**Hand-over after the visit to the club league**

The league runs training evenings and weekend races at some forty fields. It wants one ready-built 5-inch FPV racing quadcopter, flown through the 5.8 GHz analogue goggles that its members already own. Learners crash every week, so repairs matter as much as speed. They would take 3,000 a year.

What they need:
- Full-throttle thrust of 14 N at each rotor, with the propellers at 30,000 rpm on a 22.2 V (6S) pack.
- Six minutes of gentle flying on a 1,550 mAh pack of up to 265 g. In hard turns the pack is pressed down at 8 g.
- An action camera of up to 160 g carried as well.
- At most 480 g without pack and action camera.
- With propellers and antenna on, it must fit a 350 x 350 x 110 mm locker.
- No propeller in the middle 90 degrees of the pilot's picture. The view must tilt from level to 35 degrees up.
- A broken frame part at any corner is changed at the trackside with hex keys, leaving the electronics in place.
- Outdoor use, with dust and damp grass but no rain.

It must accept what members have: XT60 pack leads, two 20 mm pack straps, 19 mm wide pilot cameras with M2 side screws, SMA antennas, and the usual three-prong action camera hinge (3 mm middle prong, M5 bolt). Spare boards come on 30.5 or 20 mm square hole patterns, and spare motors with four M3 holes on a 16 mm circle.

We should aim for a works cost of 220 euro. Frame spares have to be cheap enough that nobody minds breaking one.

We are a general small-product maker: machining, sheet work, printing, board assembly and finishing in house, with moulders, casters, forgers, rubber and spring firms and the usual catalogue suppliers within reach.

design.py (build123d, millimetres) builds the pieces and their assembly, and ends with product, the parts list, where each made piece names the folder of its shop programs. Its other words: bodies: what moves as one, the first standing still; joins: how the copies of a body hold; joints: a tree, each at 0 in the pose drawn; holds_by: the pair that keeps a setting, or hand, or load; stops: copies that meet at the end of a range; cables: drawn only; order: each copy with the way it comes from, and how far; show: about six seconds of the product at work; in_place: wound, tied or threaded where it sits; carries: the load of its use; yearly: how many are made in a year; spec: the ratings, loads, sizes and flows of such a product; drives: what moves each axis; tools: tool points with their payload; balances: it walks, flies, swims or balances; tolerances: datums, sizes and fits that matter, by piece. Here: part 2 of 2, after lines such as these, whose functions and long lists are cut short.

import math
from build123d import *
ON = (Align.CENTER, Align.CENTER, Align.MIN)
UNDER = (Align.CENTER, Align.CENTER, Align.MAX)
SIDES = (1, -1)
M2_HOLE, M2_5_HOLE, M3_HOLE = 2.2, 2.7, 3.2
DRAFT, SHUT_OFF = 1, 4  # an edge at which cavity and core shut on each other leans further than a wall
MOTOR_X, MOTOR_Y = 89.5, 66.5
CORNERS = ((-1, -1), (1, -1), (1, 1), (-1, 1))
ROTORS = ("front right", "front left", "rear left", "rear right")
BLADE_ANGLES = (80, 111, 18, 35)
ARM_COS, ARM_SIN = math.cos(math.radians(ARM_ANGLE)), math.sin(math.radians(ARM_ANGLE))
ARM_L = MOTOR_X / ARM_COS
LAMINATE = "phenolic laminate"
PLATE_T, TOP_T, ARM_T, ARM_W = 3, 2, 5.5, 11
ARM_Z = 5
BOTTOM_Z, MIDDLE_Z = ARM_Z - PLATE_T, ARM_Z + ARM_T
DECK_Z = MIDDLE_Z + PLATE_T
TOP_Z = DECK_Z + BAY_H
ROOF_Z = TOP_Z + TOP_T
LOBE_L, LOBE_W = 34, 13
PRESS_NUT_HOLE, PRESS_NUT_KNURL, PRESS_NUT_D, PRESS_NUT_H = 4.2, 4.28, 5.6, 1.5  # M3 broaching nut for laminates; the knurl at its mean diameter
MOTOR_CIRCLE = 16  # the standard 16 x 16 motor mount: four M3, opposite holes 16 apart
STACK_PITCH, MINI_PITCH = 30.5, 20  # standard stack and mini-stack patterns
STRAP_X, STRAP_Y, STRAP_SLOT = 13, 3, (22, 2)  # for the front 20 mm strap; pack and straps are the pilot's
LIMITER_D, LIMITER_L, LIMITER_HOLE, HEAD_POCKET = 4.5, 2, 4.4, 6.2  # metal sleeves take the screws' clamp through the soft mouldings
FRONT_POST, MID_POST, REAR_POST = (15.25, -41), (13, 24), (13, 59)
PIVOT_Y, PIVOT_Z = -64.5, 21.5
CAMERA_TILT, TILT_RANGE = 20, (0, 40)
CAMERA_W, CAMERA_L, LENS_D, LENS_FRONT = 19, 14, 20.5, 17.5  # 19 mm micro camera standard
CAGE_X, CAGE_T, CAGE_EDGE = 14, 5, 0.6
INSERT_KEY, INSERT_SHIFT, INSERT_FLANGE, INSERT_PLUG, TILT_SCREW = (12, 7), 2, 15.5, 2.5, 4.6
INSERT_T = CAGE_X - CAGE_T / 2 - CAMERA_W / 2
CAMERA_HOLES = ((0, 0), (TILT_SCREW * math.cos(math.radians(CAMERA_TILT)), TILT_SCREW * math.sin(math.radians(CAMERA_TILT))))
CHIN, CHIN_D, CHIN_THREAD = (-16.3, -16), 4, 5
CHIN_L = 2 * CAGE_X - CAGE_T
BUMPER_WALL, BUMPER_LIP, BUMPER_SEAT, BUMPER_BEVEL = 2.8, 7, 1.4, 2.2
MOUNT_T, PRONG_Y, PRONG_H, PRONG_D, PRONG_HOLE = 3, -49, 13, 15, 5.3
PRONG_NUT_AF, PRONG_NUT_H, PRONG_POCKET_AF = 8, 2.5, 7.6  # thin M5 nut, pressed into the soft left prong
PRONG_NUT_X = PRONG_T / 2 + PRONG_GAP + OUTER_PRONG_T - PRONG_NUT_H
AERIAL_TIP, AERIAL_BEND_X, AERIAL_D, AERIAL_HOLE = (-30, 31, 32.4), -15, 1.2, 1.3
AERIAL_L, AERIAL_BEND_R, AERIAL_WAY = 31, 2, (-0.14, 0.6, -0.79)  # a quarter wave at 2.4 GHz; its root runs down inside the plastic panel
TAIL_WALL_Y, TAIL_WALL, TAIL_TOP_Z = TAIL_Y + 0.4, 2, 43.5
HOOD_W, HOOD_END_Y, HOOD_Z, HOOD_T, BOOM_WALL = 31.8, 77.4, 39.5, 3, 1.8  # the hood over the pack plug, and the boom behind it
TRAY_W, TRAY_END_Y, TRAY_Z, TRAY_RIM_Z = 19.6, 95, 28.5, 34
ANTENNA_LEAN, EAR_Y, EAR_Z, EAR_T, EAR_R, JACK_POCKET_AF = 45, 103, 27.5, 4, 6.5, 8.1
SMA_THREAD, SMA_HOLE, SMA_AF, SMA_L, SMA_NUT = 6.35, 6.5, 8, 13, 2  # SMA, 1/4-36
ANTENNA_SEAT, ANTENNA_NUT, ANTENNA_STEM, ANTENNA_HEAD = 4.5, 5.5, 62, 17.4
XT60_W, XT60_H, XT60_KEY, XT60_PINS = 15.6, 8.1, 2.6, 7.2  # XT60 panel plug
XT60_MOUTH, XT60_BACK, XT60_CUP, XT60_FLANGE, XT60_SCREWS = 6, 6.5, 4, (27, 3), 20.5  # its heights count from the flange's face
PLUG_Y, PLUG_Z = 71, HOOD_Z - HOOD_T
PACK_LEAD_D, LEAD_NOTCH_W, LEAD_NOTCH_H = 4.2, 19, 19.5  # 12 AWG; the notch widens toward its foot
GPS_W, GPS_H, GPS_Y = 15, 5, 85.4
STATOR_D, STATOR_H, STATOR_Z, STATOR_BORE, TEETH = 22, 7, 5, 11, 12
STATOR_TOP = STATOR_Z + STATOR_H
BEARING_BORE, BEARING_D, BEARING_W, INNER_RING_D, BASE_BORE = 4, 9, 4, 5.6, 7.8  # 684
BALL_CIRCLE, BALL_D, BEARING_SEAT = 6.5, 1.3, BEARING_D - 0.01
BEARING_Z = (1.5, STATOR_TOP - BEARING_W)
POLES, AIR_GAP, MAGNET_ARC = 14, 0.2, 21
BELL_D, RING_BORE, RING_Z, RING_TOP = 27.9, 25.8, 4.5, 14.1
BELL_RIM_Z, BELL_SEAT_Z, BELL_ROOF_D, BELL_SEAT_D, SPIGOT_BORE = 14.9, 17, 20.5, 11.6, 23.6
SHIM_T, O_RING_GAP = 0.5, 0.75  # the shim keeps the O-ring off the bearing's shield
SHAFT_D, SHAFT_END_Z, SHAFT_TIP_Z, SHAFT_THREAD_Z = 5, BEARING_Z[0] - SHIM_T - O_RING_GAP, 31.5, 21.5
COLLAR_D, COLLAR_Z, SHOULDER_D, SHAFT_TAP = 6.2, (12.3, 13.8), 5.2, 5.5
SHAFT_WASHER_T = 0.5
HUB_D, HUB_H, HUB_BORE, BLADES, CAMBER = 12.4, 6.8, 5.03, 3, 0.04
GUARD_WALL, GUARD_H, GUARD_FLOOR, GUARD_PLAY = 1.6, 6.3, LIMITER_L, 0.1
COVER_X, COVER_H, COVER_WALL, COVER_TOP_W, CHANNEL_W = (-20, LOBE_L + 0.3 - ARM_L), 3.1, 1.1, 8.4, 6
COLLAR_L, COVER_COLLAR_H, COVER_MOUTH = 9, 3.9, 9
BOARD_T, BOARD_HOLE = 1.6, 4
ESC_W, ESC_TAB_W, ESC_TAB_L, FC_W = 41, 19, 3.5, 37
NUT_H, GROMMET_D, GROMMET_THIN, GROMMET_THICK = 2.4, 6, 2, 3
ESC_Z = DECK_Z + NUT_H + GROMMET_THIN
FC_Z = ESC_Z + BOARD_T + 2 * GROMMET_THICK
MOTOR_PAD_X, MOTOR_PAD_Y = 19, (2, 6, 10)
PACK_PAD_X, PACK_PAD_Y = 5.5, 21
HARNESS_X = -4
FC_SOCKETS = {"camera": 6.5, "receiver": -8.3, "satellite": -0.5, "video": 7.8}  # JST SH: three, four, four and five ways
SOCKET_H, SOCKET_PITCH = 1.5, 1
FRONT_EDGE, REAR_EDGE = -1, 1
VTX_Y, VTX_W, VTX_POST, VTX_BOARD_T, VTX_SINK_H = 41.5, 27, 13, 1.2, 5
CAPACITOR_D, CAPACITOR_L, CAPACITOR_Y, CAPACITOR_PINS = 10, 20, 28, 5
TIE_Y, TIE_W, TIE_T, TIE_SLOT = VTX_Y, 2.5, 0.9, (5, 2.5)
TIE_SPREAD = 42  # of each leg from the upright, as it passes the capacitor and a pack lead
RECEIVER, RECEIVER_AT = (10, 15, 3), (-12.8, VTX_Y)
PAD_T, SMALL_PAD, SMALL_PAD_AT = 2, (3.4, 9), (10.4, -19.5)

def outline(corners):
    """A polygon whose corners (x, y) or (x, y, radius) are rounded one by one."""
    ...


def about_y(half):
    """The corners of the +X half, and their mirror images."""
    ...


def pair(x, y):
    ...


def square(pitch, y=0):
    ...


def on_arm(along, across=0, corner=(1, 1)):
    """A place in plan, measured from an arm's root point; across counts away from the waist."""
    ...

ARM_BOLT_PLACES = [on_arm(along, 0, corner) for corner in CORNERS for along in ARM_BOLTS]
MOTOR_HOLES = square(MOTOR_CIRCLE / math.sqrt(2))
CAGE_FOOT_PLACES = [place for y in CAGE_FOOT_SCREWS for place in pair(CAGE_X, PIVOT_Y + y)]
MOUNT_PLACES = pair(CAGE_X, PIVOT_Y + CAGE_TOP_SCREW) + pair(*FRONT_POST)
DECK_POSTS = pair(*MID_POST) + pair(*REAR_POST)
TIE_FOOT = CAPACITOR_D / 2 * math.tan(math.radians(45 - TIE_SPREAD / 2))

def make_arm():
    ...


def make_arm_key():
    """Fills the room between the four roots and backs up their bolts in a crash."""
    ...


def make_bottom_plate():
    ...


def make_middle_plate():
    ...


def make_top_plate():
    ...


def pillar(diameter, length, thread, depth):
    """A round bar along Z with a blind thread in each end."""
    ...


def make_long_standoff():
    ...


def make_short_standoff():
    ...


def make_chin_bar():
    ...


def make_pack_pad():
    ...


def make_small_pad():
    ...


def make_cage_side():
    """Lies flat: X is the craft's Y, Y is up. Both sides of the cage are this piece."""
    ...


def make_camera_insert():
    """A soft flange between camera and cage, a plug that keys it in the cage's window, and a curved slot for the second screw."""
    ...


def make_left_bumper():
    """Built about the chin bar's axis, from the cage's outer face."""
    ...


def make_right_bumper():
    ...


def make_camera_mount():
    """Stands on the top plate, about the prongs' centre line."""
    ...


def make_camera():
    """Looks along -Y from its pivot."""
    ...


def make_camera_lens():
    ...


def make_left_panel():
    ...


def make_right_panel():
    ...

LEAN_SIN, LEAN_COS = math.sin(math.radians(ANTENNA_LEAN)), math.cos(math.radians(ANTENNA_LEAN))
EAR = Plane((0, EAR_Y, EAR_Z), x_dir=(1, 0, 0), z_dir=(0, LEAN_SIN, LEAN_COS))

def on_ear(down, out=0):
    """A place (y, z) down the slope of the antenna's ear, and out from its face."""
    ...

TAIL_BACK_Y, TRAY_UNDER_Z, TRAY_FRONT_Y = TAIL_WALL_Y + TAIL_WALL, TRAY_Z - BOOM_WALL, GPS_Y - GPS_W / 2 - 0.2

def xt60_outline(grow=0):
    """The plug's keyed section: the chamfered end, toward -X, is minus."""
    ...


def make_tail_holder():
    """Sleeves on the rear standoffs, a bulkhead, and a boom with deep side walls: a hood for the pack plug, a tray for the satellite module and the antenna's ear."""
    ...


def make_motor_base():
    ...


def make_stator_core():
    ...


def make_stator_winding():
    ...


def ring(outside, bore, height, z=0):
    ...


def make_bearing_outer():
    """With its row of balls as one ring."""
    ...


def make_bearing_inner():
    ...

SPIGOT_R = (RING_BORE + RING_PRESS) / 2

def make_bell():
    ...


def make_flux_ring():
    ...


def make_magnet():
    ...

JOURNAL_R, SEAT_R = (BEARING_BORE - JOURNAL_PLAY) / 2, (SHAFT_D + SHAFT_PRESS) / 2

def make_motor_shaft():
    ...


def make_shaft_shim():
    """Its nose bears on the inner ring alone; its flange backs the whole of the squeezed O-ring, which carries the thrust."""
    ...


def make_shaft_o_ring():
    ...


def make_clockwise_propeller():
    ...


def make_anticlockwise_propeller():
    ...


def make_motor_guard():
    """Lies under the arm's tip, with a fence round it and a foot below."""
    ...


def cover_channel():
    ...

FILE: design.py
def make_wire_cover():
    """Lies on the arm; the wires rise through the open roof of its collar."""
    outer, inner = COVER_X
    with BuildPart() as cover:
        with BuildSketch(Plane.YZ.offset(outer)):
            add(outline(about_y([(ARM_W / 2 - 0.1, 0), (ARM_W / 2 - 0.2, COVER_H - 1.3), (COVER_TOP_W / 2, COVER_H)])))
        extrude(amount=inner - outer)
        with BuildSketch(Plane.YZ.offset(inner)):
            add(outline(about_y([(ARM_W / 2 + 0.3, 0), (ARM_W / 2 + 0.2, COVER_COLLAR_H - 1.3), (COVER_TOP_W / 2 + 0.4, COVER_COLLAR_H)])))
        extrude(amount=COLLAR_L)
        add(cover_channel(), mode=Mode.SUBTRACT)
        with BuildSketch():
            with Locations((inner, 0)):
                Rectangle(2 * COVER_MOUTH + 1, CHANNEL_W + 0.6)
        extrude(amount=COVER_COLLAR_H, taper=-DRAFT, mode=Mode.SUBTRACT)
    return cover.part


# ---------------------------------------------------------------- electronics

def board(corners):
    with BuildPart() as bare:
        extrude(outline(about_y(corners)), BOARD_T)
        with Locations(*square(STACK_PITCH)):
            Hole(BOARD_HOLE / 2)
    return bare.part


def make_speed_controller():
    half, tab = ESC_W / 2, ESC_TAB_W / 2
    return board([(half, -half, 3), (half, half, 3), (tab, half, 1), (tab, half + ESC_TAB_L, 1)])


def make_flight_controller():
    return board([(FC_W / 2, -FC_W / 2, 3), (FC_W / 2, FC_W / 2, 3)])


def make_grommet():
    with BuildPart() as grommet:
        Cylinder(GROMMET_D / 2, GROMMET_THIN, align=UNDER)
        Cylinder(BOARD_HOLE / 2, BOARD_T, align=ON)
        with Locations((0, 0, BOARD_T)):
            Cylinder(GROMMET_D / 2, GROMMET_THICK, align=ON)
        Hole(1.5)
    return grommet.part


def make_transmitter():
    with BuildPart() as unit:
        with BuildSketch():
            RectangleRounded(VTX_W, VTX_W, 2.5)
        extrude(amount=VTX_BOARD_T)
        with Locations(*square(MINI_PITCH)):
            Hole(M2_HOLE / 2)
    return unit.part


def make_transmitter_sink():
    with BuildPart() as sink:
        with BuildSketch(Plane.XY.offset(VTX_BOARD_T)):
            Rectangle(VTX_W - 1, VTX_W - 1)
            with Locations(*square(MINI_PITCH + 3)):
                RectangleRounded(8.4, 8.4, 2, mode=Mode.SUBTRACT)
        extrude(amount=VTX_SINK_H)
        with Locations((0, 0, VTX_BOARD_T + VTX_SINK_H)):
            with GridLocations(2.2, 1, 6, 1):
                Box(1, VTX_W, 1.6, align=UNDER, mode=Mode.SUBTRACT)
    return sink.part


def make_transmitter_post():
    return pillar(3.5, VTX_POST, 2, 5)


def block(width, length, height, corner=0.8):
    with BuildPart() as part:
        with BuildSketch():
            RectangleRounded(width, length, corner)
        extrude(amount=height)
    return part.part


def make_receiver():
    return block(*RECEIVER)


def make_satellite_module():
    with BuildPart() as module:
        add(block(GPS_W, GPS_W, GPS_H - 2))
        add(block(GPS_W - 1, GPS_W - 1, GPS_H, 1.5))
    return module.part


AERIAL_BEND = Vector(AERIAL_BEND_X, *AERIAL_TIP[1:])
AERIAL_ROOT = AERIAL_BEND + Vector(AERIAL_WAY).normalized() * (AERIAL_L - AERIAL_BEND_X + AERIAL_TIP[0] + AERIAL_BEND_R / 2)


def make_aerial():
    with BuildPart() as aerial:
        with BuildLine():
            FilletPolyline(AERIAL_TIP, AERIAL_BEND, AERIAL_ROOT, radius=AERIAL_BEND_R)
        with BuildSketch(Plane(AERIAL_TIP, z_dir=(1, 0, 0))):
            Circle(AERIAL_D / 2)
        sweep()
    return aerial.part


def make_capacitor():
    with BuildPart() as can:
        with BuildSketch(Plane.XZ):
            Circle(CAPACITOR_D / 2)
        extrude(amount=-CAPACITOR_L)
        fillet(can.edges().filter_by(GeomType.CIRCLE), 0.6)
    return can.part


def make_cable_tie():
    """Draws both pack leads and the capacitor down to the middle plate; built about the capacitor's axis."""
    radius, low = CAPACITOR_D / 2, -CAPACITOR_D / 2 - PLATE_T
    inside = outline(about_y([(TIE_FOOT, low), (TIE_FOOT, -radius), (TIE_FOOT + CAPACITOR_D * math.tan(math.radians(TIE_SPREAD)), radius, PACK_LEAD_D / 2)]))
    with BuildPart() as tie:
        with BuildSketch(Plane.XZ):
            offset(inside, TIE_T)
            add(inside, mode=Mode.SUBTRACT)
            with Locations((0, low - TIE_T / 2)):
                Rectangle(4, 3, align=(Align.CENTER, Align.MAX))
        extrude(amount=TIE_W / 2, both=True)
    return tie.part


def make_pack_plug():
    """XT60 male panel plug, built from its flange's face; it mates upward, with plus at +X."""
    with BuildPart() as plug:
        with BuildSketch(Plane.XY.offset(-XT60_BACK)):
            add(xt60_outline())
        extrude(amount=XT60_BACK + XT60_MOUTH)
        with BuildSketch():
            RectangleRounded(XT60_FLANGE[0], XT60_H, 2)
            with Locations(*pair(XT60_SCREWS / 2, 0)):
                Circle(1.25, mode=Mode.SUBTRACT)
        extrude(amount=-XT60_FLANGE[1])
        with BuildSketch(Plane.XY.offset(XT60_MOUTH)):
            add(xt60_outline(-0.8))
            with Locations(*pair(XT60_PINS / 2, 0)):
                Circle(1.75, mode=Mode.SUBTRACT)
        extrude(amount=-7.5, mode=Mode.SUBTRACT)
        with Locations(*[(x, y, -XT60_BACK) for x, y in pair(XT60_PINS / 2, 0)]):  # solder cups
            Cylinder(PACK_LEAD_D / 2, XT60_CUP, align=UNDER)
    return plug.part


def hexagon(across, height):
    """A hexagon bar on z = 0 with its corners turned off."""
    corner = across / math.sqrt(3)
    with BuildPart(mode=Mode.PRIVATE) as bar:
        with BuildSketch():
            RegularPolygon(across / 2, 6, major_radius=False)
        extrude(amount=height)
        with BuildSketch(Plane.XZ):
            ease = (corner - across / 2 + 0.1) / 2
            add(outline([(0, 0), (across / 2 - 0.05, 0), (corner + 0.05, ease), (corner + 0.05, height - ease), (across / 2 - 0.05, height), (0, height)]))
        revolve(axis=Axis.Z, mode=Mode.INTERSECT)
    return bar.part


def make_antenna_jack():
    """Built from the outer face of the ear."""
    with BuildPart() as jack:
        with Locations((0, 0, -EAR_T)):
            Cylinder(SMA_THREAD / 2, SMA_L, align=ON)
            Cylinder(1.6, 6, align=UNDER)
        with Locations(Location((0, 0, -EAR_T - SMA_NUT), 30)):
            add(hexagon(SMA_AF, SMA_NUT))
    return jack.part


def nut(across, height, thread):
    with BuildPart() as part:
        add(hexagon(across, height))
        Hole(thread / 2)
    return part.part


def make_jack_nut():
    return nut(SMA_AF, SMA_NUT, SMA_THREAD)


def make_antenna_plug():
    with BuildPart() as plug:
        add(hexagon(SMA_AF - 0.1, ANTENNA_NUT))
        Cylinder(SMA_THREAD / 2, SMA_L - EAR_T - ANTENNA_SEAT, align=ON, mode=Mode.SUBTRACT)
    return plug.part


def make_antenna_stem():
    steps = [(2.9, 0), (2.9, 8), (2.4, 11), (2.25, 18), (1.85, 18.6), (1.85, ANTENNA_STEM - 3), (2.7, ANTENNA_STEM - 2), (2.7, ANTENNA_STEM)]
    with BuildPart() as stem:
        with BuildSketch(Plane.XZ):
            add(outline([(0, 0), *steps, (0, ANTENNA_STEM)]))
        revolve(axis=Axis.Z)
    return stem.part


def make_antenna_cap():
    """A faceted ball: staggered rings of corners, from its flat underside."""
    radius, rings = ANTENNA_HEAD / 2, ((-66, 5, 0), (-32, 10, 0.5), (0, 10, 0), (32, 10, 0.5), (62, 5, 0), (90, 1, 0))
    low = radius * math.sin(math.radians(rings[0][0]))
    corners = [Vector(radius, 0, 0).rotate(Axis.Y, -up).rotate(Axis.Z, (k + shift) * 360 / count) - Vector(0, 0, low) for up, count, shift in rings for k in range(count)]
    with BuildPart() as cap:
        ConvexPolyhedron(corners)
    return cap.part


# ---------------------------------------------------------------- fasteners

def screw(thread, length, head, key):
    """head: the head's section (radius, z) from the shank outward and up; key: its socket across flats."""
    top, tip = head[-1][1], 0.12 * thread
    with BuildPart() as part:
        with BuildSketch(Plane.XZ):
            add(outline([(0, -length), (thread / 2 - tip, -length), (thread / 2, tip - length), *head, (0, top)]))
        revolve(axis=Axis.Z)
        with BuildSketch(Plane.XY.offset(top)):
            RegularPolygon(key / 2, 6, major_radius=False)
        extrude(amount=-0.35 * thread, mode=Mode.SUBTRACT)
    return part.part


def button_screw(thread, length):
    across, high, key = {3: (5.7, 1.65, 2), 2.5: (4.7, 1.4, 1.5)}[thread]
    return screw(thread, length, [(thread / 2, 0), (across / 2, 0), (across / 2, 0.2 * high), (0.37 * across, 0.8 * high, 0.6 * thread), (0.22 * across, high)], key)


def countersunk_screw(length):
    return screw(3, length, [(1.5, -1.86), (3.36, 0)], 2)


def cap_screw(length):
    return screw(2, length, [(1, 0), (1.9, 0), (1.9, 1.8), (1.75, 2)], 1.5)


def make_frame_screw():
    return button_screw(3, 8)


def make_motor_screw():
    return button_screw(3, 10)


def make_mount_screw():
    return button_screw(3, 10)


def make_arm_bolt():
    return button_screw(3, 14)


def make_shaft_screw():
    return button_screw(2.5, 5)


def make_plug_screw():
    return button_screw(2.5, 6)


def make_limiter():
    return ring(LIMITER_D, M3_HOLE, LIMITER_L)


def make_prong_nut():
    return nut(PRONG_NUT_AF, PRONG_NUT_H, 5)


def make_stack_bolt():
    return countersunk_screw(25)


def make_deck_screw():
    return countersunk_screw(8)


def make_camera_screw():
    return cap_screw(8)


def make_chin_screw():
    return cap_screw(10)


def make_post_screw():
    return cap_screw(6)


def make_transmitter_screw():
    return cap_screw(5)


def make_shaft_washer():
    return ring(6, 2.7, SHAFT_WASHER_T)


def make_camera_washer():
    return ring(5, 2.2, 0.3)


def make_stack_nut():
    return nut(5.5, NUT_H, 3)


def make_stack_locknut():
    with BuildPart() as part:
        add(hexagon(5.5, NUT_H))
        with Locations((0, 0, NUT_H)):
            Cone(2.6, 2.2, 1.6, align=ON)
        Hole(1.5)
    return part.part


def make_press_nut():
    with BuildPart() as part:
        Cylinder(PRESS_NUT_D / 2, PRESS_NUT_H, align=ON)
        Cylinder(PRESS_NUT_KNURL / 2, PRESS_NUT_H, align=UNDER)
        Hole(1.5)
    return part.part


def make_propeller_nut():
    with BuildPart() as part:
        add(hexagon(8, 5))
        with BuildSketch(Plane.XZ):
            add(outline([(0, 0), (5.4, 0), (5.4, 0.9), (3.9, 1.9), (3.9, 6.8, 1.2), (0, 6.8)]))
        revolve(axis=Axis.Z)
        Hole(SHAFT_D / 2)
    return part.part


# ---------------------------------------------------------------- places

FLIP = Rot(180, 0, 0)
ARM_FRAMES = [Pos(a * MOTOR_X, b * MOTOR_Y, 0) * Rot(0, 0, math.degrees(math.atan2(b * ARM_SIN, a * ARM_COS))) for a, b in CORNERS]
UNDER_ARMS = [frame * Pos(0, 0, ARM_Z) for frame in ARM_FRAMES]
MOTORS = [frame * Pos(0, 0, MIDDLE_Z) for frame in ARM_FRAMES]
SPINNERS = [Pos(a * MOTOR_X, b * MOTOR_Y, MIDDLE_Z) * Rot(0, 0, angle) for (a, b), angle in zip(CORNERS, BLADE_ANGLES)]
CAMERA = Pos(0, PIVOT_Y, PIVOT_Z) * Rot(-CAMERA_TILT, 0, 0)
CHIN_Y, CHIN_Z = PIVOT_Y + CHIN[0], PIVOT_Z + CHIN[1]
CAPACITOR_Z = DECK_Z + CAPACITOR_D / 2
VTX_Z = DECK_Z + VTX_POST


def outward(side, x, y=PIVOT_Y, z=PIVOT_Z):
    """A place on one side of the nose, with its Z pointing away from the centre line."""
    return Plane((side * x, y, z), x_dir=(0, 1, 0), z_dir=(side, 0, 0)).location


def at(places, z, turn=Location()):
    return [Pos(x, y, z) * turn for x, y in places]


def copies(places, piece):
    return [place * piece for place in places]


if __name__ == "__main__":
    frame_screw = make_frame_screw()
    plug_face = CAMERA_W / 2 + INSERT_T + INSERT_PLUG
    cheek = CAGE_X + CAGE_T / 2
    assembly = Compound(children=[
        Pos(0, 0, MIDDLE_Z) * make_middle_plate(),  # Middle plate-1
        Pos(0, 0, BOTTOM_Z) * make_bottom_plate(),  # Bottom plate-1
        Pos(0, 0, TOP_Z) * make_top_plate(),  # Top plate-1
        Pos(0, 0, ARM_Z) * make_arm_key(),  # Arm key-1
        *copies(UNDER_ARMS, make_arm()),  # Arm
        *copies(at(ARM_BOLT_PLACES, DECK_Z), make_press_nut()),  # Press nut
        *copies(at(ARM_BOLT_PLACES, BOTTOM_Z, FLIP), make_arm_bolt()),  # Arm bolt
        *copies(at(pair(*FRONT_POST), ARM_Z), make_long_standoff()),  # Long standoff
        *copies(at(DECK_POSTS, DECK_Z), make_short_standoff()),  # Short standoff
        *copies(at(pair(*MID_POST), MIDDLE_Z, FLIP), make_deck_screw()),  # Deck screw
        *copies(at(pair(*REAR_POST), MIDDLE_Z, FLIP), frame_screw),  # Frame screw
        *copies(at(pair(*FRONT_POST) + CAGE_FOOT_PLACES, BOTTOM_Z, FLIP), frame_screw),  # Frame screw
        *copies(at(DECK_POSTS, ROOF_Z), frame_screw),  # Frame screw
        *copies([outward(1, side * CAGE_X) for side in SIDES], make_cage_side()),  # Cage side
        *copies([outward(side, CHIN_L / 2) for side in SIDES], make_camera_insert()),  # Camera insert
        CAMERA * make_camera(),  # Camera-1
        CAMERA * make_camera_lens(),  # Camera lens-1
        *copies([outward(side, plug_face) for side in SIDES], make_camera_washer()),  # Camera washer
        *copies([outward(side, plug_face + 0.3) for side in SIDES], make_camera_screw()),  # Camera screw
        *copies([outward(side, plug_face, PIVOT_Y + TILT_SCREW) for side in SIDES], make_camera_screw()),  # Camera screw
        outward(1, -CHIN_L / 2, CHIN_Y, CHIN_Z) * make_chin_bar(),  # Chin bar-1
        Pos(cheek, CHIN_Y, CHIN_Z) * make_left_bumper(),  # Left bumper-1
        Pos(-cheek, CHIN_Y, CHIN_Z) * make_right_bumper(),  # Right bumper-1
        *copies([outward(side, cheek + BUMPER_SEAT, CHIN_Y, CHIN_Z) for side in SIDES], make_chin_screw()),  # Chin screw
        Pos(0, PRONG_Y, ROOF_Z) * make_camera_mount(),  # Action camera mount-1
        *copies(at(MOUNT_PLACES, ROOF_Z + LIMITER_L), make_mount_screw()),  # Mount screw
        outward(1, PRONG_NUT_X, PRONG_Y, ROOF_Z + PRONG_H) * make_prong_nut(),  # Prong nut-1
        *copies([Pos(0, 0, ROOF_Z + PAD_T / 2) * Rot(0, turn, 0) for turn in (0, 180)], make_pack_pad()),  # Pack pad
        *copies(at(pair(*SMALL_PAD_AT), ROOF_Z), make_small_pad()),  # Small pad
        Location() * make_left_panel(),  # Left panel-1
        Location() * make_right_panel(),  # Right panel-1
        Location() * make_tail_holder(),  # Tail holder-1
        *copies(UNDER_ARMS, make_motor_guard()),  # Motor guard
        *copies(MOTORS, make_wire_cover()),  # Wire cover
        *copies([arm * place for arm in UNDER_ARMS for place in at(MOTOR_HOLES, -GUARD_FLOOR, FLIP)], make_motor_screw()),  # Motor screw
        *copies([arm * place for arm in UNDER_ARMS for place in at(MOTOR_HOLES, -LIMITER_L)] + at(MOUNT_PLACES, ROOF_Z), make_limiter()),  # Screw sleeve
        *copies(MOTORS, make_motor_base()),  # Motor base
        *copies(MOTORS, make_stator_core()),  # Stator core
        *copies(MOTORS, make_stator_winding()),  # Stator winding
        *copies([motor * Pos(0, 0, z) for motor in MOTORS for z in BEARING_Z], make_bearing_outer()),  # Bearing outer ring
        *copies([rotor * Pos(0, 0, z) for rotor in SPINNERS for z in BEARING_Z], make_bearing_inner()),  # Bearing inner ring
        *copies(SPINNERS, make_bell()),  # Rotor bell
        *copies(SPINNERS, make_flux_ring()),  # Flux ring
        *copies([rotor * Rot(0, 0, k * 360 / POLES - MAGNET_ARC / 2) for rotor in SPINNERS for k in range(POLES)], make_magnet()),  # Magnet
        *copies(SPINNERS, make_motor_shaft()),  # Motor shaft
        *copies([rotor * Pos(0, 0, BEARING_Z[0] - SHIM_T) for rotor in SPINNERS], make_shaft_shim()),  # Shaft shim
        *copies([rotor * Pos(0, 0, SHAFT_END_Z + O_RING_GAP / 2) for rotor in SPINNERS], make_shaft_o_ring()),  # Shaft O-ring
        *copies([rotor * Pos(0, 0, SHAFT_END_Z - SHAFT_WASHER_T) for rotor in SPINNERS], make_shaft_washer()),  # Shaft washer
        *copies([rotor * Pos(0, 0, SHAFT_END_Z - SHAFT_WASHER_T) * FLIP for rotor in SPINNERS], make_shaft_screw()),  # Shaft screw
        *copies([rotor * Pos(0, 0, BELL_SEAT_Z) for rotor in SPINNERS[0::2]], make_clockwise_propeller()),  # Clockwise propeller
        *copies([rotor * Pos(0, 0, BELL_SEAT_Z) for rotor in SPINNERS[1::2]], make_anticlockwise_propeller()),  # Anticlockwise propeller
        *copies([rotor * Pos(0, 0, BELL_SEAT_Z + HUB_H) for rotor in SPINNERS], make_propeller_nut()),  # Propeller nut
        *copies(at(square(STACK_PITCH), MIDDLE_Z, FLIP), make_stack_bolt()),  # Stack bolt
        *copies(at(square(STACK_PITCH), DECK_Z), make_stack_nut()),  # Stack nut
        Pos(0, 0, ESC_Z) * make_speed_controller(),  # Speed controller-1
        Pos(0, 0, FC_Z) * make_flight_controller(),  # Flight controller-1
        *copies(at(square(STACK_PITCH), ESC_Z) + at(square(STACK_PITCH), FC_Z + BOARD_T, FLIP), make_grommet()),  # Grommet
        *copies(at(square(STACK_PITCH), FC_Z + BOARD_T + GROMMET_THIN), make_stack_locknut()),  # Stack locknut
        *copies(at(square(MINI_PITCH, VTX_Y), DECK_Z), make_transmitter_post()),  # Transmitter post
        *copies(at(square(MINI_PITCH, VTX_Y), MIDDLE_Z, FLIP), make_post_screw()),  # Post screw
        Pos(0, VTX_Y, VTX_Z) * make_transmitter(),  # Video transmitter-1
        Pos(0, VTX_Y, VTX_Z) * make_transmitter_sink(),  # Transmitter heat sink-1
        *copies(at(square(MINI_PITCH, VTX_Y), VTX_Z + VTX_BOARD_T), make_transmitter_screw()),  # Transmitter screw
        Pos(0, CAPACITOR_Y, CAPACITOR_Z) * make_capacitor(),  # Capacitor-1
        Pos(0, TIE_Y, CAPACITOR_Z) * make_cable_tie(),  # Cable tie-1
        Pos(*RECEIVER_AT, DECK_Z) * make_receiver(),  # Receiver-1
        Location() * make_aerial(),  # Receiver aerial-1
        Pos(0, GPS_Y, TRAY_Z) * make_satellite_module(),  # Satellite module-1
        Pos(0, PLUG_Y, PLUG_Z) * make_pack_plug(),  # Pack plug-1
        *copies(at(pair(XT60_SCREWS / 2, PLUG_Y), HOOD_Z), make_plug_screw()),  # Plug screw
        EAR.location * make_antenna_jack(),  # Antenna jack-1
        EAR.location * make_jack_nut(),  # Jack nut-1
        EAR.offset(ANTENNA_SEAT).location * make_antenna_plug(),  # Antenna plug-1
        EAR.offset(ANTENNA_SEAT + ANTENNA_NUT).location * make_antenna_stem(),  # Antenna stem-1
        EAR.offset(ANTENNA_SEAT + ANTENNA_NUT + ANTENNA_STEM).location * make_antenna_cap(),  # Antenna cap-1
    ])


# ---------------------------------------------------------------- cables

def run(d, finish, *points, body="frame"):
    """A cable through places on the frame, each given with the way that it runs there; it ends on body."""
    bodies = ["frame"] * (len(points) - 1) + [body]
    return {"d": d, "finish": finish, "through": [[on, [round(v, 2) for v in place], [round(v, 3) for v in Vector(way).normalized()]] for on, (place, way) in zip(bodies, points)]}


def laid(d, finish, first_way, places, last_way):
    """A cable that runs smoothly through places on the frame."""
    places = [Vector(place) for place in places]
    ways = [first_way, *((b - a).normalized() + (c - b).normalized() for a, b, c in zip(places, places[1:], places[2:])), last_way]
    return run(d, finish, *zip(places, ways))


# The rear left motor's wires from the cover's mouth, over the press nut, through the panel's arch and along the board's edge; lane 0 lies toward the waist
PHASE_D = 1.8
PHASE_WAYS = (
    ((35.2, 31, 12.3), (31, 27.6, 15.3), (26.6, 22.6, 19.6), (22.4, 17.2, 22.1), (20.1, 11, 22.3), (19.3, 6, 22.2)),
    ((34, 32.4, 12.3), (29.8, 29.3, 15.4), (25.4, 24.9, 18.7), (22, 19, 20.3), (21.1, 11.5, 20.4)),
    ((33.1, 34.1, 12.4), (28.8, 31, 15.6), (23.8, 26.4, 19), (20.2, 20.6, 20.5), (19.3, 15, 20.5)),
)


def phase_wire(corner, lane):
    """From a stator, along the arm under its cover, to a pad on top of the speed controller, where an iron reaches it."""
    across, low = (lane - 1) * (PHASE_D + 0.1), MIDDLE_Z + PHASE_D / 2 + 0.05
    straight = [(*on_arm(along, across), z) for along, z in ((ARM_L - 8.8, MIDDLE_Z + 2.65), (ARM_L - 18, low + 0.15), (ARM_L - 26, low), (LOBE_L + COVER_MOUTH + 8, low), (LOBE_L + COVER_MOUTH + 3, low))]
    places = [Vector(corner[0] * x, corner[1] * y, z) for x, y, z in (*straight, *PHASE_WAYS[lane], (MOTOR_PAD_X, MOTOR_PAD_Y[lane], ESC_Z + BOARD_T + PHASE_D / 2))]
    return laid(PHASE_D, "black silicone", places[1] - places[0], places, places[-1] - places[-2])


def pin_offsets(ways, edge):
    """A socket's pins from its middle, in pitches along X. Pin 1 lies toward -X at a board's front edge and toward +X at its rear edge."""
    return [edge * ((ways - 1) / 2 - k) for k in range(ways)]


def lead(socket, cores, edge, *points, body="frame"):
    """From a socket of the flight controller, in the order of its pins: supply, ground and one or two signal wires; a fifth wire is the video signal's own ground."""
    colours = ("red", "black", "yellow", "white", "black")
    return [run(0.7, f"{colour} silicone", ((FC_SOCKETS[socket] + pin * SOCKET_PITCH, edge * FC_EDGE, FC_LEAD_Z), (0, edge, 0)),
                *[(Vector(place) + (0.72 * pin, 0, 0), way) for place, way in points], body=body) for pin, colour in zip(pin_offsets(cores, edge), colours)]


def pack_lead(side, finish):
    """From the speed controller, under the tie, through the tail holder's gate and up into the plug's cup; side 1 is plus, at the plug's square end."""
    places = [(PACK_PAD_X, PACK_PAD_Y - 1, ESC_Z + BOARD_T + PACK_LEAD_D / 2), (6.1, VTX_Y - MINI_PITCH / 2, 22.7), (6.5, TIE_Y, CAPACITOR_Z + (CAPACITOR_D - PACK_LEAD_D) / 2),
              (6.1, VTX_Y + MINI_PITCH / 2, 21.3), (5.2, 59.5, 21.1), (4.2, 65.5, 22.5), (XT60_PINS / 2, PLUG_Y - 0.5, PLUG_Z - XT60_BACK - XT60_CUP)]
    return laid(PACK_LEAD_D, finish, (0, 1, 0.05), [(side * x, y, z) for x, y, z in places], (-0.1 * side, 1, 1))


def capacitor_lead(side, finish):
    """Stranded and sleeved, with a bow, so that the board floats while the can is tied down."""
    return run(PHASE_D, finish, ((side * CAPACITOR_PINS / 2, CAPACITOR_Y, CAPACITOR_Z - 0.9), (0, -1, -0.3)), ((side * PACK_PAD_X, PACK_PAD_Y - 1.5, ESC_Z - PHASE_D / 2), (0, -1, 0.1)))


FC_LEAD_Z, FC_EDGE = FC_Z + BOARD_T + SOCKET_H, FC_W / 2
VTX_FRONT, VTX_BACK, VTX_LEAD_Z = VTX_Y - VTX_W / 2, VTX_Y + VTX_W / 2, VTX_Z + VTX_BOARD_T + 1.4
CAMERA_BACK = (CAMERA * Pos(4, CAMERA_L / 2, 3)).position
JACK_TAIL = (0, *on_ear(0, -EAR_T - 6))

# Rails: pack, 6S 22.2 V (25.2 V full), about 12 A in a hover, 88 A with all motors at their rating (which empties a pack in a minute) and 160 A in bursts
#   -> XT60, plus at its square end -> two 12 AWG leads -> speed controller, with the capacitor across its pads and a 33 V flat clamp on the rail.
#   Speed controller: a 40 V bridge for each motor (40 A peak, three 20 AWG wires, back-EMF in place of an encoder); 10 V for its gate drivers and 3.3 V for its processors, both switched.
#   Harness, eight ways: pack voltage (1 A), ground, current, telemetry and four motor commands, to the flight controller.
#   Flight controller: 9 V 1.2 A -> video transmitter; 5 V 1 A -> camera, receiver, satellite module; 3.3 V 0.5 A, switched -> processor; 3.3 V 10 mA, linear -> both gyros.
#   On every socket pin 1 is the supply, with the red wire, and pin 2 ground, with the black one.
#   The 9 V socket alone has five ways; the two four-way sockets have the same 5 V pin-out, so that swapped leads do no harm.
#   Cooling: the flight's air enters at the nose and leaves by the gills, the plates' vents and the tail; full power needs it.
#   Stop: the radio's arming switch and the failsafe stop all bridges; pulling the XT60 isolates the craft. There is no brake, fuse or stop button.
cables = [
    *[phase_wire(corner, lane) for corner in CORNERS for lane in range(3)],
    pack_lead(1, "red silicone"), pack_lead(-1, "black silicone"), capacitor_lead(1, "red silicone"), capacitor_lead(-1, "black silicone"),
    *[run(0.8, finish, ((x, -ESC_W / 2, ESC_Z + BOARD_T + SOCKET_H), (0, -1, 0)), ((x, -ESC_W / 2 - 3.5, FC_Z - 0.9), (0, 0, 1)), ((x, -FC_EDGE, FC_LEAD_Z), (0, 1, 0)))
      for pin, finish in zip(pin_offsets(8, FRONT_EDGE), ["red silicone", "black silicone"] + 6 * ["white silicone"]) for x in [HARNESS_X + pin * SOCKET_PITCH]],
    *lead("camera", 3, FRONT_EDGE, ((6, -33, 25), (0, -1, -0.8)), ((5, -45, 17), (0, -1, 0)),
          (CAMERA_BACK, (0, -math.cos(math.radians(CAMERA_TILT)), math.sin(math.radians(CAMERA_TILT)))), body="camera"),
    *lead("video", 5, REAR_EDGE, ((6.4, FC_EDGE + 6, FC_LEAD_Z + 2.6), (-0.3, 1, 0)), ((5, VTX_FRONT + 0.5, VTX_LEAD_Z), (-0.3, 1, -1))),  # bowed, so that the board floats
    *lead("satellite", 4, REAR_EDGE, ((-4.5, VTX_FRONT + 3, TOP_Z - 2.4), (-0.3, 1, 0.2)), ((-5, VTX_BACK - 4, TOP_Z - 2.2), (0, 1, 0)),
          ((-6, VTX_BACK + 3, 33.2), (-0.2, 1, -0.4)), ((-7.9, TAIL_BACK_Y, 29.4), (-0.1, 1, -0.3)), ((-7.3, PLUG_Y + 1.5, 29), (0.35, 1, 0.1)), ((-4.6, GPS_Y - GPS_W / 2, TRAY_Z + 1.2), (0.4, 1, 0))),
    *lead("receiver", 4, REAR_EDGE, ((-9.2, 26, 25.4), (-0.45, 0.6, -0.75)), ((-13.4, 28.9, 19.4), (-0.4, 0.45, -0.8)),
          ((RECEIVER_AT[0] - 2, VTX_Y - RECEIVER[1] / 2, DECK_Z + 1.6), (0, 1, -0.2))),
    run(1.1, "grey plastic", (AERIAL_ROOT, AERIAL_WAY), ((-17.9, 45, 17.2), (0, 1, 0)), ((-14, 48.9, 17.1), (1, 0, 0)), ((-10.1, 45, 17.1), (0, -1, 0)),
        ((-10.1, VTX_Y - 3, DECK_Z + RECEIVER[2] + 0.55), (0, -1, 0))),
    run(1.8, "brown plastic", ((0, VTX_BACK - 0.5, VTX_LEAD_Z), (0, 1, 0)), ((0, TAIL_WALL_Y + 1, VTX_Z - 0.5), (0, 1, -0.5)), ((0, 77, 20.5), (0, 1, -0.35)), ((0, 88, 18), (0, 1, 0)), (JACK_TAIL, (0, LEAN_SIN, LEAN_COS))),
]


# ---------------------------------------------------------------- product

def named(piece, *numbers):
    return [f"{piece}-{n}" for n in numbers]


def all_of(piece, count, first=1):
    return named(piece, *range(first, first + count))


def made(folder, material, finish, **more):
    return {"folder": folder, "material": material, "finish": finish, **more}


def unit(name, finish, material, grams, **more):
    return {"bought": name, "finish": finish, "material": material, "grams": grams, **more}


def thread(d, pitch, start, end, male=False):
    return {"male": male, "d": d, "pitch": pitch, "from": list(start), "to": list(end)}


def put(copies, way, travel=30):
    return {"put": [copies] if isinstance(copies, str) else copies, "from": list(way), "travel": travel}


def propeller_of(n):
    return f"{'Clockwise' if n % 2 else 'Anticlockwise'} propeller-{(n + 1) // 2}"


def magnets_of(n):
    return all_of("Magnet", POLES, (n - 1) * POLES + 1)


def motor_steps(n):
    """The stator and the rotor are built aside, then the one goes into the other. The bonded rotor is first balanced to G6.3 with putty under its rim."""
    bearing = lambda k: [f"Bearing outer ring-{k}", f"Bearing inner ring-{k}"]
    return [
        {"group": f"rotor {n}", "steps": [{"put": [f"Rotor bell-{n}"]}, put(f"Motor shaft-{n}", DOWN), put(f"Flux ring-{n}", DOWN), put(magnets_of(n), DOWN, 15)]},
        {"group": f"motor {n}", "steps": [
            {"put": [f"Motor base-{n}"]}, put(bearing(2 * n - 1), DOWN, 12), put(bearing(2 * n), UP, 12), put([f"Stator core-{n}", f"Stator winding-{n}"], UP, 15), put(f"@rotor {n}", UP),
            put(f"Shaft shim-{n}", DOWN, 10), put(f"Shaft O-ring-{n}", DOWN, 10), put(f"Shaft washer-{n}", DOWN, 10), put(f"Shaft screw-{n}", DOWN, 12)]},
        {"group": f"guard {n}", "steps": [{"put": [f"Motor guard-{n}"]}, put(all_of("Screw sleeve", 4, 4 * n - 3), UP, 10)]},
        put(f"@motor {n}", UP), put(f"@guard {n}", DOWN), put(all_of("Motor screw", 4, 4 * n - 3), DOWN),
    ]


UP, DOWN, LEFT, RIGHT = (0, 0, 1), (0, 0, -1), (1, 0, 0), (-1, 0, 0)
MAST, UNDER_EAR = (0, LEAN_SIN, LEAN_COS), (0, -LEAN_SIN, -LEAN_COS)
FOUR = (1, 2, 3, 4)
CARBON, PURPLE, BLACK, BLACK_STEEL = "#1c1c1e plastic", "#a23ad2 plastic", "#1e1e1e plastic", "blackened steel"  # the purple plastics are translucent
STATOR, CAMERA_UNIT = "wound stator 2207, 12 slots, 1960 rpm/V, 6S 40 A", "FPV camera 19 mm, 1200 TVL, 5 V 0.6 W"
TRANSMITTER, ANTENNA = "video transmitter 5.8 GHz 1.6 W, 9 V 0.8 A", "antenna 5.8 GHz, circularly polarised, SMA"
BLACKENED = lambda name: {"bought": name, "finish": BLACK_STEEL}
PILLAR_THREADS = lambda d, pitch, length, depth: [thread(d, pitch, (0, 0, 0), (0, 0, depth)), thread(d, pitch, (0, 0, length), (0, 0, length - depth))]

product = {
    "name": "5-inch FPV racing quadcopter",
    "yearly": 3000,
    "pieces": {
        "Middle plate": made("middle_plate", LAMINATE, CARBON),
        "Bottom plate": made("bottom_plate", LAMINATE, CARBON),
        "Top plate": made("top_plate", LAMINATE, CARBON),
        "Arm key": made("arm_key", LAMINATE, CARBON),
        "Arm": made("arm", LAMINATE, CARBON),
        "Long standoff": made("long_standoff", "aluminium 6061-T6", "#1a1a1c anodised aluminium"),
        "Short standoff": made("short_standoff", "aluminium 6061-T6", "#1a1a1c anodised aluminium"),
        "Chin bar": made("chin_bar", "aluminium 6061-T6", "aluminium"),
        "Cage side": made("cage_side", "aluminium 7075-T6", "#9a24d0 anodised aluminium"),
        "Camera insert": made("camera_insert", "TPU", "#4a1668 plastic"),
        "Left bumper": made("left_bumper", "TPU", BLACK),
        "Right bumper": made("right_bumper", "TPU", BLACK),
        "Action camera mount": made("camera_mount", "TPU", BLACK),
        "Pack pad": made("pack_pad", "rubber EPDM", "#e4e4e6 rubber"),
        "Small pad": made("small_pad", "rubber EPDM", "#e4e4e6 rubber"),
        "Left panel": made("left_panel", "PC", PURPLE),
        "Right panel": made("right_panel", "PC", PURPLE),
        "Tail holder": made("tail_holder", "TPU", BLACK),
        "Motor guard": made("motor_guard", "TPU", PURPLE),
        "Wire cover": made("wire_cover", "PC", BLACK),
        "Motor base": made("motor_base", "aluminium 7075-T6", "#8c8c90 anodised aluminium"),
        "Rotor bell": made("bell", "aluminium 7075-T6", "#3a3a3e anodised aluminium"),
        "Flux ring": made("flux_ring", "structural steel S355", "#2c2c2e paint"),
        "Motor shaft": made("motor_shaft", "stainless steel 420", "stainless steel",
                            threads=[thread(SHAFT_D, 0.8, (0, 0, SHAFT_TIP_Z), (0, 0, SHAFT_THREAD_Z), True), thread(2.5, 0.45, (0, 0, SHAFT_END_Z), (0, 0, SHAFT_END_Z + SHAFT_TAP))]),
        "Clockwise propeller": made("clockwise_propeller", "PC", "#c46ee6 plastic"),
        "Anticlockwise propeller": made("anticlockwise_propeller", "PC", "#c46ee6 plastic"),
        "Speed controller": made("speed_controller", "FR4", "black plastic"),
        "Flight controller": made("flight_controller", "FR4", "black plastic"),
        "Stator core": unit(STATOR, "#3d5a48 paint", "electrical steel", 8.5),
        "Stator winding": unit(STATOR, "copper", "copper", 5),
        "Magnet": unit("arc magnet N52H, 7 x 4.4 x 1.7", "nickel", "neodymium", 0.39),
        "Bearing outer ring": {"bought": "BEARING 684"},
        "Bearing inner ring": {"bought": "BEARING 684"},
        "Shaft shim": unit("stepped motor shim 4 x 5.2 / 6.5 x 0.5", "brass", "brass", 0.066),
        "Shaft O-ring": {"bought": "ORING 4x1"},
        "Shaft washer": {"bought": "ISO7089 M2.5"},
        "Shaft screw": BLACKENED("ISO7380 M2.5x5, thread lock"),
        "Propeller nut": unit("flanged nylon-insert locknut M5", "#1a1a1c anodised aluminium", "aluminium", 0.8, threads=[thread(SHAFT_D, 0.8, (0, 0, 0), (0, 0, 5))]),
        "Press nut": unit("knurled broaching nut M3 for laminates (KF2-M3), for a 4.2 hole", BLACK_STEEL, "steel", 0.28, threads=[thread(3, 0.5, (0, 0, -PRESS_NUT_H), (0, 0, PRESS_NUT_H))]),
        "Screw sleeve": unit("round spacer 3.2 x 4.5 x 2", "aluminium", "aluminium", 0.04),
        "Prong nut": BLACKENED("ISO4035 M5"),
        "Plug screw": BLACKENED("ISO7380 M2.5x6, nylon locking patch"),
        "Arm bolt": BLACKENED("ISO7380 M3x14, nylon locking patch"),
        "Frame screw": BLACKENED("ISO7380 M3x8, nylon locking patch"),
        "Mount screw": BLACKENED("ISO7380 M3x10, nylon locking patch"),
        "Motor screw": BLACKENED("ISO7380 M3x10, thread lock"),
        "Deck screw": BLACKENED("ISO10642 M3x8, nylon locking patch"),
        "Stack bolt": BLACKENED("ISO10642 M3x25, nylon locking patch"),
        "Stack nut": BLACKENED("ISO4032 M3"),
        "Stack locknut": BLACKENED("ISO10511 M3"),
        "Camera screw": BLACKENED("ISO4762 M2x8, nylon locking patch"),
        "Camera washer": {"bought": "ISO7089 M2"},
        "Chin screw": BLACKENED("ISO4762 M2x10, nylon locking patch"),
        "Post screw": BLACKENED("ISO4762 M2x6, nylon locking patch"),
        "Transmitter screw": BLACKENED("ISO4762 M2x5, nylon locking patch"),
        "Grommet": unit("stack damping grommet M3, for a 4 mm hole", "#7a3aa8 rubber", "silicone", 0.13),
        "Transmitter post": unit("round spacer M2 x 13", "#1a1a1c anodised aluminium", "aluminium", 0.25, threads=PILLAR_THREADS(2, 0.4, VTX_POST, 5)),
        "Camera": unit(CAMERA_UNIT, BLACK, "ABS", 8.5, threads=[thread(2, 0.4, (side * CAMERA_W / 2, y, z), (side * 5, y, z)) for side in SIDES for y, z in CAMERA_HOLES]),
        "Camera lens": unit(CAMERA_UNIT, "#26262c plastic", "glass", 0.08),
        "Video transmitter": unit(TRANSMITTER, "black plastic", "FR4", 3.5),
        "Transmitter heat sink": unit(TRANSMITTER, "#7a22a8 anodised aluminium", "aluminium", 6),
        "Receiver": unit("control receiver 2.4 GHz, 5 V 0.1 A", "black plastic", "FR4", 0.8),
        "Receiver aerial": unit("quarter-wave whip aerial 2.4 GHz, 31 mm, on a coaxial lead", BLACK, "PVC", 0.07),
        "Satellite module": unit("GNSS module with patch antenna, 15 x 15, 5 V 0.05 A", "#34302e plastic", "ceramic", 2.7),
        "Capacitor": unit("low-ESR electrolytic capacitor 680 uF 35 V, 10 x 20, on sleeved stranded leads", "#58207c plastic", "aluminium", 2.6),
        "Cable tie": unit("cable tie 2.5 x 100", BLACK, "PA6", 0.2, flexible=True),
        "Pack plug": unit("XT60 panel plug (XT60E1-M), 60 A", BLACK, "PA6", 4.5, threads=[thread(2.5, 0.45, (x, y, 0), (x, y, -XT60_FLANGE[1])) for x, y in pair(XT60_SCREWS / 2, 0)]),
        "Antenna jack": unit("SMA bulkhead jack on a coaxial pigtail", "gold", "brass", 3, threads=[thread(SMA_THREAD, 0.706, (0, 0, SMA_L - EAR_T), (0, 0, -EAR_T), True)]),
        "Jack nut": unit("SMA panel nut 1/4-36", "gold", "brass", 0.4, threads=[thread(SMA_THREAD, 0.706, (0, 0, 0), (0, 0, SMA_NUT))]),
        "Antenna plug": unit(ANTENNA, "gold", "brass", 1.3, threads=[thread(SMA_THREAD, 0.706, (0, 0, 0), (0, 0, SMA_L - EAR_T - ANTENNA_SEAT))]),
        "Antenna stem": unit(ANTENNA, BLACK, "PVC", 3),
        "Antenna cap": unit(ANTENNA, "#2a2a2a plastic", "PC", 2.5),
    },
    "bodies": {
        "frame": ["Middle plate-1"],
        "camera": ["Camera-1", "Camera lens-1", *all_of("Camera screw", 4), *all_of("Camera washer", 2)],
        **{f"{rotor} rotor": [*(f"{piece}-{n}" for piece in ("Rotor bell", "Flux ring", "Motor shaft", "Shaft shim", "Shaft O-ring", "Shaft washer", "Shaft screw", "Propeller nut")),
                              propeller_of(n), *magnets_of(n), *named("Bearing inner ring", 2 * n - 1, 2 * n)] for n, rotor in zip(FOUR, ROTORS)},
    },
    "joins": [
        *[[nut, "Middle plate-1", "press"] for nut in all_of("Press nut", 8)],
        *[[f"Wire cover-{n}", f"Arm-{n}", "glue"] for n in FOUR],  # double-sided tape that peels off, as under the pads, receiver and satellite module
        *[[f"Stator core-{n}", f"Motor base-{n}", "glue"] for n in FOUR],
        *[[f"Bearing outer ring-{k}", f"Motor base-{n}", "press"] for n in FOUR for k in (2 * n - 1, 2 * n)],
        *[[f"{piece}-{n}", f"Rotor bell-{n}", "press"] for n in FOUR for piece in ("Motor shaft", "Flux ring")],
        *[[f"Flux ring-{n}", f"Rotor bell-{n}", "glue"] for n in FOUR],  # retaining compound in the press seat and on the fingers
        *[[f"Screw sleeve-{k + 1}", holder, "press"] for k, holder in enumerate([f"Motor guard-{n}" for n in FOUR for _ in MOTOR_HOLES] + ["Action camera mount-1"] * 4)],
        ["Prong nut-1", "Action camera mount-1", "press"],
        *[[magnet, f"Flux ring-{n}", "glue"] for n in FOUR for magnet in magnets_of(n)],
        *[[pad, "Top plate-1", "glue"] for pad in all_of("Pack pad", 2) + all_of("Small pad", 2)],
        ["Receiver-1", "Middle plate-1", "glue"],
        ["Satellite module-1", "Tail holder-1", "glue"],
        ["Receiver aerial-1", "Right panel-1", "glue"],  # a dab of flexible adhesive in the panel's hole
        ["Cable tie-1", "Capacitor-1", "tie"],  # the same tie steadies both pack leads
    ],
    "joints": [
        *[{"name": f"{rotor} rotor", "type": "hinge", "on": "frame", "moves": f"{rotor} rotor", "at": [a * MOTOR_X, b * MOTOR_Y, MIDDLE_Z + STATOR_Z + STATOR_H / 2], "axis": [0, 0, 1]}
          for rotor, (a, b) in zip(ROTORS, CORNERS)],
        {"name": "camera tilt", "type": "hinge", "on": "frame", "moves": "camera", "at": [0, PIVOT_Y, PIVOT_Z], "axis": [-1, 0, 0],
         "range": [end - CAMERA_TILT for end in TILT_RANGE], "holds_by": ["Camera-1", "Camera insert-1"]},
    ],
    "tolerances": {
        # the web between the bearings and the journal's length set the O-ring's squeeze
        "Motor base": {"datums": [[BASE_BORE / 2 + 0.3, 0, BEARING_Z[1]]],
                       "features": [*({"at": [BEARING_SEAT / 2, 0, z + BEARING_W / 2], "size": [-0.009, 0]} for z in BEARING_Z), {"at": [BASE_BORE / 2 + 0.3, 0, BEARING_Z[0] + BEARING_W], "place": 0.03}]},
        "Motor shaft": {"datums": [[SHOULDER_D / 2 - 0.3, 0, STATOR_TOP]],
                        "features": [{"at": [JOURNAL_R, 0, STATOR_Z], "size": "js6"}, {"at": [SEAT_R, 0, COLLAR_Z[1] + 1], "size": "js6"}, {"at": [JOURNAL_R - 0.5, 0, SHAFT_END_Z], "place": 0.03}]},
        "Rotor bell": {"features": [{"at": [SHAFT_D / 2, 0, COLLAR_Z[1] + 1], "size": "H7"}, {"at": [SPIGOT_R, 0, RING_TOP - 0.3], "size": [-0.007, 0.007]}]},
        "Flux ring": {"features": [{"at": [RING_BORE / 2, 0, RING_TOP - 0.3], "size": [-0.007, 0.007]}]},
    },
    "stops": [{"joint": "camera tilt", "at": end - CAMERA_TILT, "between": ["Camera screw-3", "Cage side-1"]} for end in TILT_RANGE],
    # 4.87 mN m an ampere: 22 A lasting and 40 A peak; 30,000 rpm with the propeller on
    "drives": [{"joint": f"{rotor} rotor", "by": [f"Stator core-{n}", f"Flux ring-{n}"], "rated": 0.11, "peak": 0.19, "speed": 180000, "brake": False} for n, rotor in zip(FOUR, ROTORS)],
    "tools": [{"on": "Action camera mount-1", "at": [0, PRONG_Y, ROOF_Z + PRONG_H], "payload_kg": 0.16}],
    "carries": [{"on": all_of("Pack pad", 2), "newtons": 2.6}],
    "balances": True,
    "cables": cables,
    "order": [
        {"put": ["Middle plate-1"]},
        put(all_of("Press nut", 8), UP, 10), put(all_of("Stack bolt", 4), DOWN), put(all_of("Stack nut", 4), UP),
        put(all_of("Short standoff", 4), UP), put(all_of("Deck screw", 2) + all_of("Frame screw", 2), DOWN),
        put(all_of("Transmitter post", 4), UP), put(all_of("Post screw", 4), DOWN),
        put("Arm key-1", DOWN), *[put(f"Arm-{n}", DOWN) for n in FOUR], put("Bottom plate-1", DOWN), put(all_of("Arm bolt", 8), DOWN),
        *[step for n in FOUR for step in motor_steps(n)],
        {"group": "speed controller", "steps": [{"put": ["Speed controller-1"]}, put(all_of("Grommet", 4), UP, 10)]}, put("@speed controller", UP),
        put(all_of("Wire cover", 4), UP),
        {"group": "tail", "steps": [{"put": ["Tail holder-1"]}, put("Pack plug-1", DOWN), put(all_of("Plug screw", 2), UP, 12),
                                    put("Antenna jack-1", UNDER_EAR, 16), put("Jack nut-1", MAST, 14), put("Satellite module-1", UP)]},
        put("Capacitor-1", UP), put("@tail", UP, 40), {"put": ["Cable tie-1"], "in_place": "tied"}, put("Receiver-1", UP),
        {"group": "flight controller", "steps": [{"put": ["Flight controller-1"]}, put(all_of("Grommet", 4, 5), DOWN, 10)]}, put("@flight controller", UP),
        put(all_of("Stack locknut", 4), UP),
        put(["Video transmitter-1", "Transmitter heat sink-1"], UP), put(all_of("Transmitter screw", 4), UP),
        {"group": "nose", "steps": [
            {"put": ["Camera-1", "Camera lens-1"]}, put("Camera insert-1", LEFT), put("Camera insert-2", RIGHT), put("Camera washer-1", LEFT), put("Camera washer-2", RIGHT),
            put(named("Camera screw", 1, 3), LEFT), put(named("Camera screw", 2, 4), RIGHT), put("Cage side-1", LEFT), put("Chin bar-1", RIGHT), put("Cage side-2", RIGHT)]},
        put("@nose", UP, 40), put(all_of("Long standoff", 2), UP, 40), put(all_of("Frame screw", 6, 3), DOWN),
        put("Left bumper-1", LEFT, 15), put("Right bumper-1", RIGHT, 15), put("Chin screw-1", LEFT, 15), put("Chin screw-2", RIGHT, 15),
        {"group": "right panel", "steps": [{"put": ["Right panel-1"]}, put("Receiver aerial-1", LEFT, 18)]}, put("@right panel", UP, 40), put("Left panel-1", UP, 40),
        {"group": "mount", "steps": [{"put": ["Action camera mount-1"]}, put(all_of("Screw sleeve", 4, 17), DOWN, 10), put("Prong nut-1", LEFT, 15)]},
        put("Top plate-1", UP), put(all_of("Frame screw", 4, 9), UP), put("@mount", UP), put(all_of("Mount screw", 4), UP),
        put(all_of("Pack pad", 2) + all_of("Small pad", 2), UP),
        put(["Antenna plug-1", "Antenna stem-1", "Antenna cap-1"], MAST),
        put([propeller_of(n) for n in FOUR], UP), put(all_of("Propeller nut", 4), UP),
    ],
    "show": [
        {"move": {"camera tilt": -20}, "seconds": 0.6},
        {"move": {"camera tilt": 15}, "seconds": 0.9},
        {"move": {f"{rotor} rotor": (-1) ** n * 360 for n, rotor in zip(FOUR, ROTORS)}, "seconds": 1.5},
        {"move": {f"{rotor} rotor": (-1) ** n * 2880 for n, rotor in zip(FOUR, ROTORS)}, "seconds": 3, "steady": True},
    ],
    "spec": {"grams": 410, "volts": 22.2, "run_hours": 0.1, "rpm": 30000, "use": "outdoor",
             # full throttle: 14 N from each motor, and the pack pressed on its pads at 8 g
             "loads": [*({"on": f"Motor base-{n}", "newtons": 14, "way": list(UP)} for n in FOUR), {"on": "Top plate-1", "newtons": 21, "way": list(DOWN), "at": [0, STRAP_Y, ROOF_Z]}],
             "mates": [["Middle plate-1", "holes 30.5"], ["Middle plate-1", "holes 20"], ["Arm-1", f"PCD {MOTOR_CIRCLE}"]]},
}
